Offices and computer rooms are rewired several times in the life of a building. Their owners need a floor that stands clear of the slab, with room below for cables, pipes and cooling air, and that one person can open anywhere. The product is a raised access floor panel with the adjustable pedestals that carry its corners. Each pedestal also serves the neighbouring panels.

Slabs are uneven, so fitters must be able to correct the level after panels are laid, and the setting must hold under years of footfall. Some sites are in earthquake country: a panel that hops and is shoved sideways must not leave its supports. Panels must not creak against each other. Static charge must drain to the building's earth. Plastics that show at the face or joints must be self-extinguishing. Rooms are dry, with occasional damp cleaning.

We make 100,000 panels and 400,000 pedestals a year; the surplus pedestals go under other panels in our range. We are a flooring manufacturer with moulding, woodworking, laminating, welding, sheet-metal and finishing departments, and regular suppliers of castings, fasteners, extrusions, boards, mineral products and coatings.

| Item | Target or limit |
|---|---|
| Floor grid (EN 12825) | 600 mm; panel 599.5 to 600.0 mm each way |
| Panel thickness | 32 mm at most |
| Panel mass | 15 kg at most |
| Point load anywhere on the panel | 3 kN with 2.5 mm sag at most; 6 kN without collapse |
| Axial load on a pedestal | 12 kN |
| Void below the panel | 150 mm, adjustable by 25 mm up and down, to within 0.5 mm |
| Foot on the slab | within a 110 mm circle; adhesive, or M6 anchors on a 72 mm circle |
| Taking up one panel | one person, under a minute, neighbours left in place |
| Resistance, face to earth | 1 GΩ at most |
| Factory cost, panel and four pedestals | €28 |

## Design

**What the loads ask for**

The panel spans between four corners, and the worst places are mid-edge, where only half the panel helps, and one corner, where the load bends the pedestal. I take 3.5 kN as the working point load and 16 kN as the pedestal's axial load, to keep a margin over the brief. The supports sit 26 mm in from both joint lines, so the span is 548 mm.

**A thin panel that one person can lift**

A bare 30 mm board is the cheapest panel. With half its width working and a modulus of 3,000 MPa, it sags 3000 × 548³ / (48 × 3000 × 675,000) = 5 mm under the brief's 3 kN, twice the limit. A 30 mm gypsum panel weighs about 0.36 × 0.03 × 1500 = 16 kg, over the limit. Cast aluminium could meet both, but some 8 kg of it would take most of the €28.

I choose a sandwich: 25 mm MDF between 0.8 mm galvanised steel skins. The skins' middles are 25.8 mm apart, and half the width bends only 0.7 mm under 3.5 kN. With shear in the board, I estimate 1.3 to 1.5 mm at mid-edge. A 1.5 mm vinyl covering brings the thickness to 28.1 mm.

**Edges without bars between the pedestals**

Bars from head to head would prop the panel's edges, but they cross every opening and add cost. I leave them out and stiffen the panel. The bottom skin becomes a tray with walls 25 mm long. The top skin is a lid with 8 mm lips, and the tray's walls spring against its shoulders. The lid's width, 596.6 mm over the bends, therefore sets the panel's size, and the sawn board does not.

The sides lean in by 4 degrees, so that neighbours 0.2 mm apart can touch only at the top. Strips of 0.6 mm V0-grade ABS cover the steel and the covering's edge. They end 0.8 mm above the underside, so that only steel bears on the supports.

**Free to lift, with a catch for earthquakes**

Four screws would hold the panel, but undoing them uses up the minute and their heads interrupt the floor. I use studs instead. A moulded gasket on each pedestal carries four, one per panel corner, each 16 mm high with a 10 mm head and a neck that narrows to 6.7 mm. They enter blind holes in the panel, with 1 mm of play each way.

Plain studs would let a hopping panel go. So four flaps of the tray stand up into each hole, with their tips 11 mm apart. A straight lift passes the 10 mm head. If the panel has risen about 7 mm and is shoved 1 mm aside, a flap reaches up to 0.5 mm under the head's nearly square shoulder.

**Levelling under a laid floor**

A notched nut locks well, but the load must come off before it can turn. A second, jammed nut needs two spanners in a narrow void. I use an M20 × 2 rod that slides in a tube, with one nut standing on the tube's end. It turns without steps, and a quarter turn is 0.5 mm.

The nut is a bought thin castle nut, crown down. A nylon ring on the crown presses six pads through its slots onto the thread. The ring sits 0.5 mm above the tube, so the load passes from steel to steel. The crown bears on about 132 mm², which gives 16,000 / 132 = 121 MPa.

The void can be set from 123 to 180 mm. At the top 31 mm of rod remains in the tube; at the bottom the rod's tip is 1.5 mm above the base plate.

**Head, column and foot**

The rod has a 40 mm collar, welded under a 4 mm pressed steel head plate. The collar shortens the overhang of the plate's arms. Four grooved spokes between the arms take optional bars or an earth lug.

The tube is 26 × 2.9 mm; its 20.2 mm bore guides the rod, and at 16 kN it carries 76 MPa. The base plate is 96 mm across. A load on a stud acts 37 mm from the axis, inside the plate's 48 mm radius, so a loose foot does not tip under it.

**A path for static charge**

Charge runs through conductive vinyl and glue to the lid, through its shoulders to the tray, then through a carbon-filled polypropylene gasket to the steel pedestal. Ordinary polypropylene would break this path.

**Processes that suit the volume**

- Head and base plates are pressed from S355 in a cold-forming grade. Castings would need more metal and machining. Each keeps one thickness, sloped walls and shallow ribs.
- Rods are cold headed and thread rolled, so the thread stops 3 mm short of the collar.
- Tubes are sawn from drawn tube ordered in this size and need only square, deburred ends.
- Tray and lid are notched and folded from galvanised coil, with inside radii of one thickness.
- Boards are bored and squared on a router in one set-up, with every feature reached from below.
- Gaskets and lock rings are moulded. The gasket's undercut studs need split cones in the mould.
- The covering is glued on oversize and trimmed flush, and the edge strip is extruded to one section.

**Order of assembly**

1. Weld tube to base plate and rod to head plate, then zinc plate both.
2. Press the ring on the nut and run the nut up the rod, hexagon first.
3. Drop the rod into the tube, level the head and snap on the gasket.
4. Glue the board into the tray with foaming polyurethane, press in the lid, then glue on the covering and edge strips.
5. Lower the panel onto four pedestals.

**Check against the brief**

- Panel size: 599.8 mm nominal, estimated at 599.6 to 600.0 mm; to be measured in production.
- Thickness: met, 28.1 mm against 32 mm.
- Mass: met, about 12.4 kg against 15 kg (steel 5.0, board 6.6, vinyl and strips 0.8).
- Point load: to be tested. The estimated sag is inside 2.5 mm. Near 7 kN the board is close to its shear limit beside the load.
- Corner load: to be tested; it is the weakest point. With 3.5 kN at the stud, an M16 rod would see 3500 × 37 / 244 = 530 MPa at the thread's root, above the steel's 400 MPa yield. At the brief's 6 kN it would see 615 MPa even if the load moved in to 25 mm, above the steel's 500 MPa strength. The M20 × 2 rod sees 3500 × 37 / 530 = 244 MPa, and at 6 kN 6000 × 37 / 530 = 420 MPa, so it may bend slightly but should not break. A 3 mm head plate would see about 510 MPa where its arm is narrowest, above its 355 MPa yield. The 4 mm plate is 22.9 mm wide there, 5 mm inside the stud, and sees 3500 × 5 / 61 = 287 MPa. At 6 kN the arm takes 6000 × 5 = 30,000 N mm, and it folds at 22.9 × 4² / 4 × 355 = 32,500 N mm. At the collar's edge, 17 mm inside the stud, the plate is about 71 mm wide. There it takes 6000 × 17 = 102,000 N mm and folds at 71 × 4² / 4 × 355 = 101,000 N mm; the grooves and the weld should help, but the sum leaves no margin. Unless a sum that counts them shows a margin, the head plate must be made thicker before release. The larger parts add about 0.2 kg of steel to each pedestal, at some cost. These sums leave out the foot's bending and the weld round the collar, which must be worked out too, and a load test must still settle the corner.
- Axial load: to be tested. The head plate's estimated stress is 100 MPa at 16 kN, against a yield of 355 MPa.
- Void and adjustment: met, 123 to 180 mm without steps where 125 to 175 mm is asked, with 2 mm to spare at the bottom.
- Holding the level: to be tested. The ring should hold 0.9 to 2.0 N m when new and about half after creep.
- Foot: met, 96 mm inside the 110 mm circle, with two holes and two slots on the 72 mm circle.
- Taking up a panel: to be timed. It needs suction lifters but no screws. A panel that lies more than 0.5 mm off centre must be eased sideways past the flaps.
- Earthquake: missed, until the changes named at the end are made and tested. A hop with no side shove still frees the panel, and the catch does not anchor the pedestal to the slab.
- Creaking: the sides can meet only at the top; to be tested on a laid floor.
- Resistance to earth: to be tested. An earth lead, not included here, must join the pedestals to the building's earth.
- Self-extinguishing plastics: the strips are V0 grade, but their supplier must show that the rating holds at 0.6 mm; the vinyl is to be tested. The polypropylene gaskets, hidden below the joints, have no such rating.
- Cost: not costed; parts and labour must be priced against the €28 before release. The steel and board sandwich, pressings, sawn tube, bought nut and absence of bars serve it.

Two more weaknesses stay open. The head sways an estimated 0.7 mm each way at full height; the tube needs a closer bore. The board is bare inside its four holes, where damp can enter; they must be sealed.

Nothing stops the rod from being pulled out of the tube, and in an earthquake a hooked panel could do it. In earthquake country the foot is always held by M6 anchors, not by adhesive alone. Before release there, a clip of a strength to be worked out must hold the nut down on the tube, yet let it turn, the gasket's hooks, which catch the head plate by only 0.5 mm, must hold as hard as the clip, and a floor so held must pass a shaking test.

The model below has neither the clip nor the stronger hooks.

design.py (build123d, millimetres) builds the pieces and their assembly, and ends with product, the parts list, where each made piece names the folder of its shop programs. Its other words: bodies: what moves as one, the first standing still; joins: how the copies of a body hold; joints: a tree, each at 0 in the pose drawn; after: joints that move first; holds_by: the pair that keeps a setting, or hand, or load; lifts_off: kept on by its weight, or free to be pulled out; flexible: thin and springy; stops: copies that meet at the end of a range; order: each copy with the way it comes from, and how far; show: about six seconds of the product at work; comes_out: pulls right out; carries: the load of its use; yearly: how many are made in a year; spec: the ratings, loads, sizes and flows of such a product; tools: tool points with their payload.

FILE: design.py
"""Raised access floor panel on four adjustable pedestals."""
from math import cos, radians, sin, sqrt, tan

from build123d import *


# Panel
MODULE, JOINT = 600, 0.2                # EN 12825 floor grid, and the gap between neighbours
PANEL_W = MODULE - JOINT
COVER_T, CORE_T, SHEET_T = 1.5, 25, 0.8  # vinyl on a board that a steel tray and lid enclose
PANEL_T = COVER_T + CORE_T + 2 * SHEET_T
EDGE_T = 0.6
SIDE_SLOPE = 4                          # neighbours meet only along the top edge
CORE_W, WALL_L, LIP_L, BEND_R = 591.5, 25, 8, 0.8
WALL_SPRING, LIP_LEAD = 1, 1            # degrees that the tray's walls spring inward, and the lid's lips lean off them
SLOPE, BEND_OUT = radians(SIDE_SLOPE), BEND_R + SHEET_T
# Widths of the flat faces, between the bends: the strips lie on the tray's walls, and the lid's shoulders inside them
TRAY_W = PANEL_W - 2 * (EDGE_T + (PANEL_T - BEND_OUT) * tan(SLOPE) + BEND_OUT / cos(SLOPE))
LID_W = TRAY_W + 2 * ((CORE_T - 2 * BEND_R) * tan(SLOPE) - SHEET_T / cos(SLOPE))
COVER_W = PANEL_W - 2 * (EDGE_T + COVER_T * tan(SLOPE))
STUD_AT = 26                            # from both joint lines
SOCKET_PITCH = MODULE - 2 * STUD_AT
SOCKET_D, SOCKET_DEPTH, DRILL_POINT = 12, 16, 140
MOUTH_D, MOUTH_DEPTH, LEAD_D, LEAD_POINT = 18, 4, 16, 90
FLAP_GAP, FLAP_W, FLAP_L, FLAP_ANGLE = 11, 6, 3, 55  # earthquake catch; the gap passes a stud that is 0.5 off centre
FLAP_ROOT = FLAP_GAP / 2 + BEND_OUT * sin(radians(FLAP_ANGLE)) + FLAP_L * cos(radians(FLAP_ANGLE))
WINDOW, WINDOW_R = 18, 0.5

# Gasket
GASKET_T, GASKET_W, GASKET_HUB, GASKET_BORE = 2, 82, 48, 21
NOTCH_W, GASKET_R, GASKET_TIP = 27, 1.5, 52
STUD_D, STUD_NECK, STUD_TOP, STUD_H = 10, 6.5, 4, 16
STUD_NECK_Z, STUD_RIM_Z = 10.5, (10.7, 12)  # a nearly square shoulder for the flaps, under a steep lead-in
STUD_FOOT, STUD_ROOT_R, STUD_RIM_R = 13, 0.5, 3.5
STUD_CORE = (6, 2.4, 15)                # root, tip, depth
RIB_T, RIB_H, RIB_SLOPE = 2.3, 5, 10    # a ridge, off which a panel slides to its seat
HOOK_W, HOOK_T, HOOK_L = 7.5, 1, 8
HOOK_SLOT_L, HOOK_SLOT_W = 11, 2        # the slot runs past the hook, which hangs on a bar that twists
HOOK_CATCH, HOOK_PLAY, HOOK_LAND, DRAFT = 0.5, 0.2, 0.5, 0.7
SHUT_OFF = 3                            # degrees on the hook's sides, where the mould's halves meet
PEG_D, PEG_L, PEG_AT = 3.5, 4.5, (34, 20.5)

# Head plate
HEAD_T, HEAD_W, HEAD_R = 4, 84, 1.5
HEAD_TIP = GASKET_TIP - HOOK_T - HOOK_PLAY
SPOKE_W, SLIT_W, SLIT_ROOT = 22, 4, 30  # an optional stringer straddles each spoke
GROOVE_W, GROOVE_DEPTH = 7, 3.5
GROOVE_FROM = 30                        # the middle stays flat, to lie on the rod's collar
SCREW_HOLE, SCREW_AT = 4.5, 32          # for the M5 thread-forming screw of a stringer, or of the floor's earth lug
PEG_HOLE = 4

# Rod: M20 x 2, ISO 261
THREAD_D, PITCH = 20, 2
BLANK_D = THREAD_D - 0.65 * PITCH
ROD_L, ROD_RUNOUT, ROD_CHAMFER = 113, 3, 1.5
COLLAR_D, COLLAR_RIM, COLLAR_T = 40, 3, 9  # props the head plate's arms; headed like an M20 coach bolt
SPIGOT_HOLE = 19

# Nut: DIN 937 M20 x 2; its slotted crown points down inside the ring
NUT_AF, NUT_H, CROWN_D, CROWN_H, SLOTS, CROWN_SLOT = 30, 13, 28, 5, 6, 4.5

# Lock ring
RING_D, RING_H = 32, 4.5
RING_TIGHT, PAD_W, PAD_CORE, PAD_LEAD = 0.1, 4.3, 1.8, 0.6
PAD_BORE = 19.1                         # the 6g thread beds into the pads, as in a nylon-insert nut: about 1.5 N m

# Tube
TUBE_D, TUBE_L = 26, 89.5
TUBE_WALL = 2.9                         # drawn tube, EN 10305-2: its 20.2 bore guides the rod

# Base plate
BASE_D, BASE_T, BASE_TURN = 96, 2.5, -60
BOSS_D, BOSS_H = 48, 4
WELL_D, WELL_SLOPE, DRAIN_D = 32, 30, 8  # the tube stands in a well at slab level
BEAD_W, BEAD_H = 8, 2.5
ANCHOR_PCD, ANCHOR_D, SLOT_W, SLOT_L = 72, 6.6, 6.6, 12  # for M6 anchors

# Pressings: radius of the middle of the sheet, in thicknesses; half width of the tools
FORM_R, TOOL_R = 1.25, 70

# Heights
PEDESTAL_H, RAISE = 155, 25
SEAT_Z = BASE_T + TUBE_L
HEAD_Z = PEDESTAL_H - GASKET_T
COLLAR_Z = HEAD_Z - HEAD_T
UP = (Align.CENTER, Align.CENTER, Align.MIN)
DOWN = (Align.CENTER, Align.CENTER, Align.MAX)


def make_covering():
    with BuildPart() as covering:
        Box(COVER_W, COVER_W, COVER_T, align=UP)
    return covering.part


def flange(angle, length, width, land=SHEET_T):
    """A strip of the steel skin that runs toward +x over the land, and bends up at x = 0."""
    with BuildPart() as strip:
        with BuildSketch(Plane.XZ):
            with BuildLine():
                flat = Line((-land, SHEET_T / 2), (0, SHEET_T / 2))
                bend = JernArc(flat @ 1, flat % 1, BEND_R + SHEET_T / 2, angle)
                PolarLine(bend @ 1, length, direction=bend % 1)
            trace(line_width=SHEET_T)
        extrude(amount=width / 2, both=True)
    return strip.part


def make_top_sheet():
    """Lid, lips up: the tray's walls spring against its shoulders, metal on metal, which sizes the panel and earths the lid"""
    lip = flange(90 + SIDE_SLOPE + LIP_LEAD, LIP_L, LID_W)
    with BuildPart() as lid:
        Box(LID_W, LID_W, SHEET_T, align=UP)
        with PolarLocations(LID_W / 2, 4):
            add(lip)
    return lid.part


def make_core():
    """Square-edged board with a stepped socket under each corner."""
    with BuildPart() as core:
        Box(CORE_W, CORE_W, CORE_T, align=UP)
        with GridLocations(SOCKET_PITCH, SOCKET_PITCH, 2, 2):
            Cylinder(MOUTH_D / 2, MOUTH_DEPTH, align=UP, mode=Mode.SUBTRACT)
            Cylinder(SOCKET_D / 2, SOCKET_DEPTH, align=UP, mode=Mode.SUBTRACT)
            for d, depth, point in (SOCKET_D, SOCKET_DEPTH, DRILL_POINT), (LEAD_D, MOUTH_DEPTH, LEAD_POINT):
                with Locations((0, 0, depth)):
                    Cone(d / 2, 0, d / 2 / tan(radians(point / 2)), align=UP, mode=Mode.SUBTRACT)
    return core.part


def make_bottom_sheet():
    """Tray whose walls clasp the lid and stiffen the panel's edges. Four flaps rise into each socket: a straight lift
    frees the studs, but a quake that shoves the panel aside as it rises hooks a flap under each stud's head."""
    flap = flange(FLAP_ANGLE, FLAP_L, FLAP_W, land=WINDOW / 2 - FLAP_ROOT)
    with BuildPart() as wall:
        add(flange(90 - SIDE_SLOPE, WALL_L, MODULE))
        for end in (-1, 1):  # the ends follow the slope, to close the corners
            split(bisect_by=Plane((0, end * TRAY_W / 2, BEND_OUT), z_dir=(0, -end, tan(SLOPE))))
    with BuildPart() as tray:
        with BuildSketch():
            Rectangle(TRAY_W, TRAY_W)
            with GridLocations(SOCKET_PITCH, SOCKET_PITCH, 2, 2):
                RectangleRounded(WINDOW, WINDOW, WINDOW_R, mode=Mode.SUBTRACT)
        extrude(amount=SHEET_T)
        with GridLocations(SOCKET_PITCH, SOCKET_PITCH, 2, 2), PolarLocations(-FLAP_ROOT, 4):
            add(flap)
        with PolarLocations(TRAY_W / 2, 4):
            add(wall.part)
    return tray.part


EDGE_H = PANEL_T - SHEET_T  # ends above the underside, so that only steel bears on the gaskets
LEAN = EDGE_H * tan(SLOPE)
EDGE_SECTION = [(0, 0), (LEAN, -EDGE_H), (LEAN + EDGE_T, -EDGE_H), (EDGE_T, 0)]


def make_edge_strip():
    """Extruded lipping; the origin is the middle of its outer top edge."""
    with BuildPart() as strip:
        with BuildSketch(Plane.YZ):
            Polygon(*EDGE_SECTION, align=None)
        extrude(amount=PANEL_W / 2, both=True)
        for end in (-1, 1):
            split(bisect_by=Plane((end * PANEL_W / 2, 0, 0), z_dir=(-end, -1, 0)))
    return strip.part


def make_gasket():
    """Cross with four studs and joint ribs above, four hooks and two pegs below."""
    leg = GASKET_TIP - HOOK_T
    barb, catch_z, lean = HEAD_TIP - HOOK_CATCH, -HEAD_T - HOOK_PLAY, tan(radians(DRAFT))
    with BuildPart() as stud:
        with BuildSketch(Plane.XZ) as profile:
            Polygon((0, -GASKET_T), (STUD_FOOT / 2, -GASKET_T), (STUD_FOOT / 2, 0), (STUD_D / 2, 0), (STUD_NECK / 2, STUD_NECK_Z),
                    *[(STUD_D / 2, z) for z in STUD_RIM_Z], (STUD_TOP / 2, STUD_H), (0, STUD_H), align=None)
            fillet(profile.vertices().sort_by_distance((STUD_D / 2, STUD_RIM_Z[1]))[0], STUD_RIM_R)
            fillet(profile.vertices().sort_by_distance((STUD_TOP / 2, STUD_H))[0], GASKET_R)
            fillet(profile.vertices().filter_by(lambda v: 0 < v.X <= STUD_D / 2 and v.Y <= STUD_NECK_Z), STUD_ROOT_R)
        revolve(axis=Axis.Z)
    with BuildPart() as hook:
        with BuildSketch(Plane.XZ):
            Polygon((leg, 0), (leg + catch_z * lean, catch_z), (barb, catch_z), (barb, catch_z - HOOK_LAND),
                    (leg, -HOOK_L), (GASKET_TIP - HOOK_L * lean, -HOOK_L), (GASKET_TIP, 0), align=None)
        extrude(amount=HOOK_W / 2, both=True)
        for side in (-1, 1):
            split(bisect_by=Plane((0, side * HOOK_W / 2, 0), z_dir=(0, -side, tan(radians(SHUT_OFF)))))
    with BuildPart() as gasket:
        with BuildSketch() as cross:
            Rectangle(GASKET_W, GASKET_W)
            Rectangle(2 * GASKET_TIP, 2 * GASKET_TIP, rotation=45, mode=Mode.INTERSECT)
            with PolarLocations(GASKET_W / 2, 4):
                Rectangle(GASKET_W - GASKET_HUB, NOTCH_W, mode=Mode.SUBTRACT)
            fillet(cross.vertices(), GASKET_R)
            Circle(GASKET_BORE / 2, mode=Mode.SUBTRACT)
            with PolarLocations(leg - HOOK_SLOT_W / 2, 4, 45):
                SlotOverall(HOOK_SLOT_L, HOOK_SLOT_W, rotation=90, mode=Mode.SUBTRACT)
        extrude(amount=GASKET_T)
        with BuildSketch(Plane.XY.offset(GASKET_T)):
            with PolarLocations((GASKET_BORE + GASKET_HUB) / 4, 4):
                Rectangle((GASKET_HUB - GASKET_BORE) / 2, RIB_T)
        extrude(amount=RIB_H, taper=RIB_SLOPE)
        with GridLocations(2 * STUD_AT, 2 * STUD_AT, 2, 2):
            with Locations((0, 0, GASKET_T)):
                add(stud.part)
            Cone(STUD_CORE[0] / 2, STUD_CORE[1] / 2, STUD_CORE[2], align=UP, mode=Mode.SUBTRACT)
        with PolarLocations(0, 4, 45):
            add(hook.part)
        with BuildSketch():
            with PolarLocations(0, 2), Locations(PEG_AT):
                Circle(PEG_D / 2)
        extrude(amount=-PEG_L, taper=SIDE_SLOPE)
    return gasket.part


def pressed_section(corners, reach, t, side):
    """All that lies below one face of a pressed sheet (side 1 or -1); corners trace half of its middle line."""
    half = [*corners, (reach + t, 0), (reach + t, -5 * t)]
    with BuildSketch(Plane.XZ) as section:
        Polygon(*half, *[(-x, z) for x, z in reversed(half)], align=None)
        fillet(section.vertices().filter_by(lambda v: abs(v.X) < reach), FORM_R * t)
        offset(amount=side * t / 2, kind=Kind.INTERSECTION)
        Rectangle(2 * reach, 8 * t, mode=Mode.INTERSECT)
    return section.sketch


def head_form(side):
    """The solid above the head plate's top (side -1) or underside (side 1): four round-ended grooves, walls at 45 degrees."""
    face, radius = -(1 + side) * HEAD_T / 2, FORM_R * HEAD_T
    width = GROOVE_W + 2 * GROOVE_DEPTH + side * HEAD_T * tan(radians(45 / 2))
    with BuildPart() as form:
        with Locations((0, 0, face)):
            Box(2 * TOOL_R, 2 * TOOL_R, 5 * HEAD_T, align=UP)
        with BuildSketch(Plane.XY.offset(face)):
            with PolarLocations(HEAD_W / 2, 4):
                SlotCenterToCenter(HEAD_W - 2 * GROOVE_FROM, width)
        extrude(amount=-GROOVE_DEPTH, taper=45)
        fillet(form.edges().group_by(Axis.Z)[0], radius + side * HEAD_T / 2)
        flat = form.faces().filter_by(Plane.XY).sort_by(Axis.Z)[-2]
        fillet([edge for wire in flat.inner_wires() for edge in wire.edges()], radius - side * HEAD_T / 2)
    return form.part


def base_form(side):
    """The solid below the base plate's top (side 1) or underside (side -1)."""
    well = [(WELL_D / 2, 0), (WELL_D / 2 + BOSS_H * tan(radians(WELL_SLOPE)), BOSS_H)]
    boss = split(pressed_section([*well, (BOSS_D / 2, BOSS_H), (BOSS_D / 2 + BOSS_H, 0)], TOOL_R, BASE_T, side), Plane.YZ)
    foot = BEAD_W / 2 + BEAD_H
    bead = extrude(pressed_section([(BEAD_W / 2, BEAD_H), (foot, 0)], foot + BASE_T, BASE_T, side), TOOL_R, dir=(0, 1, 0))
    with BuildPart() as form:
        revolve(boss, Axis.Z)
        with PolarLocations(0, 4), Locations((0, BOSS_D / 2 - BASE_T)):
            add(bead)
        Cylinder(TOOL_R - 2 * BASE_T, 8 * BASE_T, mode=Mode.INTERSECT)
    return Pos(0, 0, BASE_T / 2) * form.part


def make_head_plate():
    """Plate with four flat arms for the gasket and four grooved spokes; its top is z = 0."""
    outer, inner = head_form(1), head_form(-1)
    with BuildPart() as head:
        add(outer)
        add(inner, mode=Mode.SUBTRACT)
        with BuildSketch() as outline:
            Rectangle(HEAD_W, HEAD_W)
            Rectangle(2 * HEAD_TIP, 2 * HEAD_TIP, rotation=45, mode=Mode.INTERSECT)
            with PolarLocations(HEAD_W / 2, 4), GridLocations(0, SPOKE_W + SLIT_W, 1, 2):
                SlotOverall(HEAD_W - 2 * SLIT_ROOT, SLIT_W, mode=Mode.SUBTRACT)
            fillet(outline.vertices().filter_by(lambda v: v.center().length > HEAD_W / 2), HEAD_R)
            Circle(SPIGOT_HOLE / 2, mode=Mode.SUBTRACT)
            with PolarLocations(SCREW_AT, 4):
                Circle(SCREW_HOLE / 2, mode=Mode.SUBTRACT)
            with PolarLocations(0, 2), Locations(PEG_AT):
                Circle(PEG_HOLE / 2, mode=Mode.SUBTRACT)
        extrude(amount=-GROOVE_DEPTH - 2 * HEAD_T, mode=Mode.INTERSECT)
    return head.part


def make_base_plate():
    """Round foot with a ring boss, four beads and four anchor holes."""
    upper, lower = base_form(1), base_form(-1)
    with BuildPart() as base:
        add(upper)
        add(lower, mode=Mode.SUBTRACT)
        with BuildSketch():
            Circle(BASE_D / 2)
            Circle(DRAIN_D / 2, mode=Mode.SUBTRACT)
            with PolarLocations(ANCHOR_PCD / 2, 2, 135):
                Circle(ANCHOR_D / 2, mode=Mode.SUBTRACT)
            with PolarLocations(ANCHOR_PCD / 2, 2, 45):
                SlotOverall(SLOT_L, SLOT_W, rotation=90, mode=Mode.SUBTRACT)
        extrude(amount=BOSS_H + BASE_T, mode=Mode.INTERSECT)
    return base.part


def make_tube():
    """Column; the rod slides in its bore and the nut stands on its end."""
    with BuildPart() as tube:
        Cylinder(TUBE_D / 2, TUBE_L, align=UP)
        Hole(TUBE_D / 2 - TUBE_WALL)
    return tube.part


def make_lock_ring():
    """Springy hoop round the nut's crown, clear of the load; it presses a cored pad through each slot onto the rod's thread."""
    with BuildPart() as ring:
        with BuildSketch():
            Circle(RING_D / 2)
            Circle((CROWN_D - RING_TIGHT) / 2, mode=Mode.SUBTRACT)
            with PolarLocations(0, SLOTS // 2, 30, 180):
                Rectangle((CROWN_D + RING_D) / 2, PAD_W)
            Circle(PAD_BORE / 2, mode=Mode.SUBTRACT)
            with PolarLocations((PAD_BORE + RING_D) / 4, SLOTS, 30):
                Circle(PAD_CORE / 2, mode=Mode.SUBTRACT)
        extrude(amount=RING_H)
        with Locations((0, 0, RING_H)):
            Cone(PAD_BORE / 2, PAD_BORE / 2 + PAD_LEAD, PAD_LEAD, align=DOWN, mode=Mode.SUBTRACT)
    return ring.part


ROD_TOP = [(BLANK_D / 2, -COLLAR_T), (COLLAR_D / 2, -COLLAR_RIM), (COLLAR_D / 2, 0), (BLANK_D / 2, 0), (BLANK_D / 2, HEAD_T), (0, HEAD_T)]


def make_rod():
    """M20 stud with a collar, and a spigot that ends flush in the head plate; the collar's top is z = 0."""
    with BuildPart() as rod:
        with BuildSketch(Plane.XZ):
            Polygon((0, -ROD_L), (THREAD_D / 2 - ROD_CHAMFER, -ROD_L), (THREAD_D / 2, ROD_CHAMFER - ROD_L),
                    (THREAD_D / 2, -COLLAR_T - ROD_RUNOUT), (BLANK_D / 2, -COLLAR_T - ROD_RUNOUT), *ROD_TOP, align=None)
        revolve(axis=Axis.Z)
    return rod.part


def make_nut():
    """Thin castle nut; the crown's face is z = 0."""
    corner = NUT_AF / sqrt(3)
    bevel = (corner - NUT_AF / 2) * tan(radians(30))
    with BuildPart() as nut:
        with BuildSketch(Plane.XZ):
            Polygon((THREAD_D / 2, 0), (CROWN_D / 2, 0), (CROWN_D / 2, CROWN_H), (NUT_AF / 2, CROWN_H), (corner, CROWN_H + bevel),
                    (corner, NUT_H - bevel), (NUT_AF / 2, NUT_H), (THREAD_D / 2, NUT_H), align=None)
        revolve(axis=Axis.Z)
        with BuildSketch():
            RegularPolygon(NUT_AF / 2, 6, major_radius=False)
        extrude(amount=NUT_H, mode=Mode.INTERSECT)
        with PolarLocations(0, SLOTS // 2, 30, 180):
            Box(NUT_AF, CROWN_SLOT, CROWN_H, align=UP, mode=Mode.SUBTRACT)
    return nut.part


GRID = [(x * MODULE / 2, y * MODULE / 2) for x, y in ((-1, -1), (1, -1), (-1, 1), (1, 1))]

if __name__ == "__main__":
    base, tube, ring, nut, rod = make_base_plate(), make_tube(), make_lock_ring(), make_nut(), make_rod()
    head, gasket, strip = make_head_plate(), make_gasket(), make_edge_strip()
    assembly = Compound(children=[
        *[Location((x, y, 0), BASE_TURN) * base for x, y in GRID],  # Base plate
        *[Location((x, y, BASE_T)) * tube for x, y in GRID],  # Tube
        *[Location((x, y, SEAT_Z + CROWN_H - RING_H), 30) * ring for x, y in GRID],  # Lock ring
        *[Location((x, y, SEAT_Z), 30) * nut for x, y in GRID],  # Nut
        *[Location((x, y, COLLAR_Z)) * rod for x, y in GRID],  # Rod
        *[Location((x, y, HEAD_Z)) * head for x, y in GRID],  # Head plate
        *[Location((x, y, HEAD_Z)) * gasket for x, y in GRID],  # Gasket
        Location((0, 0, PEDESTAL_H)) * make_bottom_sheet(),  # Bottom sheet-1
        Location((0, 0, PEDESTAL_H + SHEET_T)) * make_core(),  # Core-1
        Location((0, 0, PEDESTAL_H + PANEL_T - COVER_T), (180, 0, 0)) * make_top_sheet(),  # Top sheet-1
        Location((0, 0, PEDESTAL_H + PANEL_T - COVER_T)) * make_covering(),  # Covering-1
        *[Rot(0, 0, 90 * k) * Location((0, -PANEL_W / 2, PEDESTAL_H + PANEL_T)) * strip for k in range(4)],  # Edge strip
    ])

FOUR = range(1, 5)
ABOVE, BELOW = [0, 0, 1], [0, 0, -1]
PANEL_LIFT = STUD_H + 5  # clear of the studs
LOWER = COLLAR_Z - COLLAR_T - ROD_RUNOUT - SEAT_Z - NUT_H  # the nut at the thread's end
PULL_OUT = SEAT_Z - (COLLAR_Z - ROD_L) + 2  # the rod is out of the tube
NUT_DOWN, NUT_UP = -360 * RAISE / PITCH, 360 * LOWER / PITCH
PANEL_OFF = {"panel": PANEL_LIFT, "lift 1": PULL_OUT - PANEL_LIFT + 2}
OTHERS_LOW = {"panel": PANEL_LIFT, **{f"level {n}": NUT_UP for n in FOUR}, **{f"lift {n}": -LOWER for n in FOUR[1:]}}


def pedestal_order(n):
    return [
        {"group": f"foot {n}", "steps": [
            {"put": [f"Base plate-{n}"]},
            {"put": [f"Tube-{n}"], "from": ABOVE, "travel": 20}]},
        {"put": [f"@foot {n}"], "from": ABOVE, "travel": 20},
        {"group": f"lock nut {n}", "steps": [
            {"put": [f"Nut-{n}"]},
            {"put": [f"Lock ring-{n}"], "from": BELOW, "travel": 10}]},
        {"group": f"head {n}", "steps": [
            {"put": [f"Head plate-{n}"]},
            {"put": [f"Rod-{n}"], "from": BELOW, "travel": 20},  # welded and plated before the nut goes on
            {"put": [f"@lock nut {n}"], "from": BELOW, "travel": ROD_L}]},
        {"put": [f"@head {n}"], "from": ABOVE, "travel": ROD_L},
        {"put": [f"Gasket-{n}"], "from": ABOVE, "travel": 20}]


def levelled(height):
    """All four nuts are turned where they stand, and the heads rise with the panel on them."""
    return {**{f"level {n}": -360 * height / PITCH for n in FOUR}, **{f"lift {n}": height for n in FOUR}}


product = {
    "name": "Raised access floor panel with pedestals",
    "yearly": 100000,

    "pieces": {
        "Base plate": {"folder": "base_plate", "material": "structural steel S355", "finish": "zinc steel"},
        "Tube": {"folder": "tube", "material": "structural steel S355", "finish": "zinc steel"},
        "Lock ring": {"folder": "lock_ring", "material": "PA6", "finish": "black plastic", "flexible": True},
        "Nut": {"bought": "DIN 937 M20 x 2 thin castle nut, zinc plated", "material": "steel", "finish": "zinc steel", "grams": 36,
                "threads": [{"male": False, "d": THREAD_D, "pitch": PITCH, "from": [0, 0, 0], "to": [0, 0, NUT_H]}]},
        "Rod": {"folder": "rod", "material": "bolt steel 23MnB4", "finish": "zinc steel",  # cold worked to class 5.8
                "threads": [{"male": True, "d": THREAD_D, "pitch": PITCH, "from": [0, 0, -ROD_L], "to": [0, 0, -COLLAR_T - ROD_RUNOUT]}]},
        "Head plate": {"folder": "head_plate", "material": "structural steel S355", "finish": "zinc steel"},
        "Gasket": {"folder": "gasket", "material": "PP", "finish": "black plastic"},  # carbon-filled: it drains the tray to the head
        "Bottom sheet": {"folder": "bottom_sheet", "material": "galvanised steel DX51D", "finish": "zinc steel"},
        "Top sheet": {"folder": "top_sheet", "material": "galvanised steel DX51D", "finish": "zinc steel"},
        "Core": {"folder": "core", "material": "MDF"},
        "Covering": {"folder": "covering", "material": "PVC", "finish": "#bdb7b0 plastic"},  # conductive vinyl on conductive glue
        "Edge strip": {"folder": "edge_strip", "material": "ABS V0", "finish": "#5c5c5d plastic"},
    },
    "bodies": {
        # Four separate feet, which only the slab ties together
        "feet": [f"{piece}-{n}" for n in FOUR for piece in ("Base plate", "Tube")],
        **{f"head {n}": [f"Rod-{n}", f"Head plate-{n}", f"Gasket-{n}"] for n in FOUR},
        **{f"nut {n}": [f"Nut-{n}", f"Lock ring-{n}"] for n in FOUR},
        "panel": ["Core-1", "Bottom sheet-1", "Top sheet-1", "Covering-1", *[f"Edge strip-{n}" for n in FOUR]],
    },
    "joins": [
        *[[f"Tube-{n}", f"Base plate-{n}", "weld"] for n in FOUR],  # MAG, in the groove between tube and well
        *[[f"Rod-{n}", f"Head plate-{n}", "weld"] for n in FOUR],  # MAG, round the collar's rim
        *[[f"Lock ring-{n}", f"Nut-{n}", "press"] for n in FOUR],  # on the crown, and keyed in its slots
        *[[f"Gasket-{n}", f"Head plate-{n}", "snap"] for n in FOUR],
        *[[f"Edge strip-{n}", layer, "glue"] for n in FOUR for layer in ("Bottom sheet-1", "Covering-1")],
        ["Covering-1", "Top sheet-1", "glue"],
        ["Top sheet-1", "Core-1", "glue"],
        ["Bottom sheet-1", "Core-1", "glue"],  # foaming polyurethane, which also fills the gap between core, walls and lips
    ],
    "joints": [
        # The panel lies on all four heads alike; once off its studs it is carried away on a suction lifter
        {"name": "panel", "type": "slide", "on": "head 1", "moves": "panel", "at": [0, 0, PEDESTAL_H], "axis": ABOVE,
         "range": [0, PANEL_LIFT], "lifts_off": True, "comes_out": True, "holds_by": "hand"},
        # Each head moves on its own once the panel is away, and falls until its nut sits on the tube
        *[{"name": f"lift {n}", "type": "slide", "on": "feet", "moves": f"head {n}", "at": [x, y, SEAT_Z], "axis": ABOVE,
           "range": [-LOWER, PULL_OUT], "after": {**PANEL_OFF, f"level {n}": NUT_UP} if n > 1 else OTHERS_LOW,
           "lifts_off": True, "comes_out": True, "holds_by": [f"Nut-{n}", f"Tube-{n}"]} for n, (x, y) in zip(FOUR, GRID)],
        # The working range, with 31 mm of rod left in the tube; on a rod that is pulled out, the nut runs right off
        # Alone, a nut runs along a lifted rod; under a laid panel it turns on the tube's end, and the head rises with the panel
        *[{"name": f"level {n}", "type": "screw", "on": f"head {n}", "moves": f"nut {n}", "at": [x, y, SEAT_Z], "axis": ABOVE,
           "pitch": PITCH, "range": [NUT_DOWN, NUT_UP], "after": {**PANEL_OFF, f"lift {n}": RAISE},
           "holds_by": [f"Lock ring-{n}", f"Rod-{n}"]} for n, (x, y) in zip(FOUR, GRID)],
    ],
    "stops": [{"joint": "panel", "at": 0, "between": ["Bottom sheet-1", "Gasket-1"]},  # and on the other three gaskets
              *[{"joint": f"lift {n}", "at": -LOWER, "between": [f"Nut-{n}", f"Tube-{n}"]} for n in FOUR]],
    "order": [
        *[step for n in FOUR for step in pedestal_order(n)],
        {"group": "panel", "steps": [
            {"put": ["Bottom sheet-1"]},
            *[{"put": [layer], "from": ABOVE, "travel": 40} for layer in ("Core-1", "Top sheet-1", "Covering-1")],
            *[{"put": [f"Edge strip-{n}"], "from": way, "travel": 20}
              for n, way in zip(FOUR, ([0, -1, 0], [1, 0, 0], [0, 1, 0], [-1, 0, 0]))]]},
        {"put": ["@panel"], "from": ABOVE, "travel": 40},
    ],
    "show": [
        {"move": {"panel": PANEL_LIFT}, "seconds": 1},
        {"move": {"panel": 0}, "seconds": 1},
        {"move": levelled(RAISE), "seconds": 2.2},
        {"move": levelled(0), "seconds": 1.8},
    ],
    "carries": [{"on": ["Covering-1"], "newtons": 3500}],  # working point load
    "spec": {
        "size": [MODULE + BASE_D, MODULE + BASE_D, PEDESTAL_H + PANEL_T],
        "grams": 15750,
        "mates": [["Base plate-1", f"PCD {ANCHOR_PCD}"]],
        "swap": {"pull": ABOVE, "grip": "Covering-1", "tools": True},  # a suction lifter grips its face
        "loads": [{"on": "Head plate-1", "newtons": 16000, "way": BELOW}],  # axial rating: a stiff 50 mm square on the bare head
    },
}
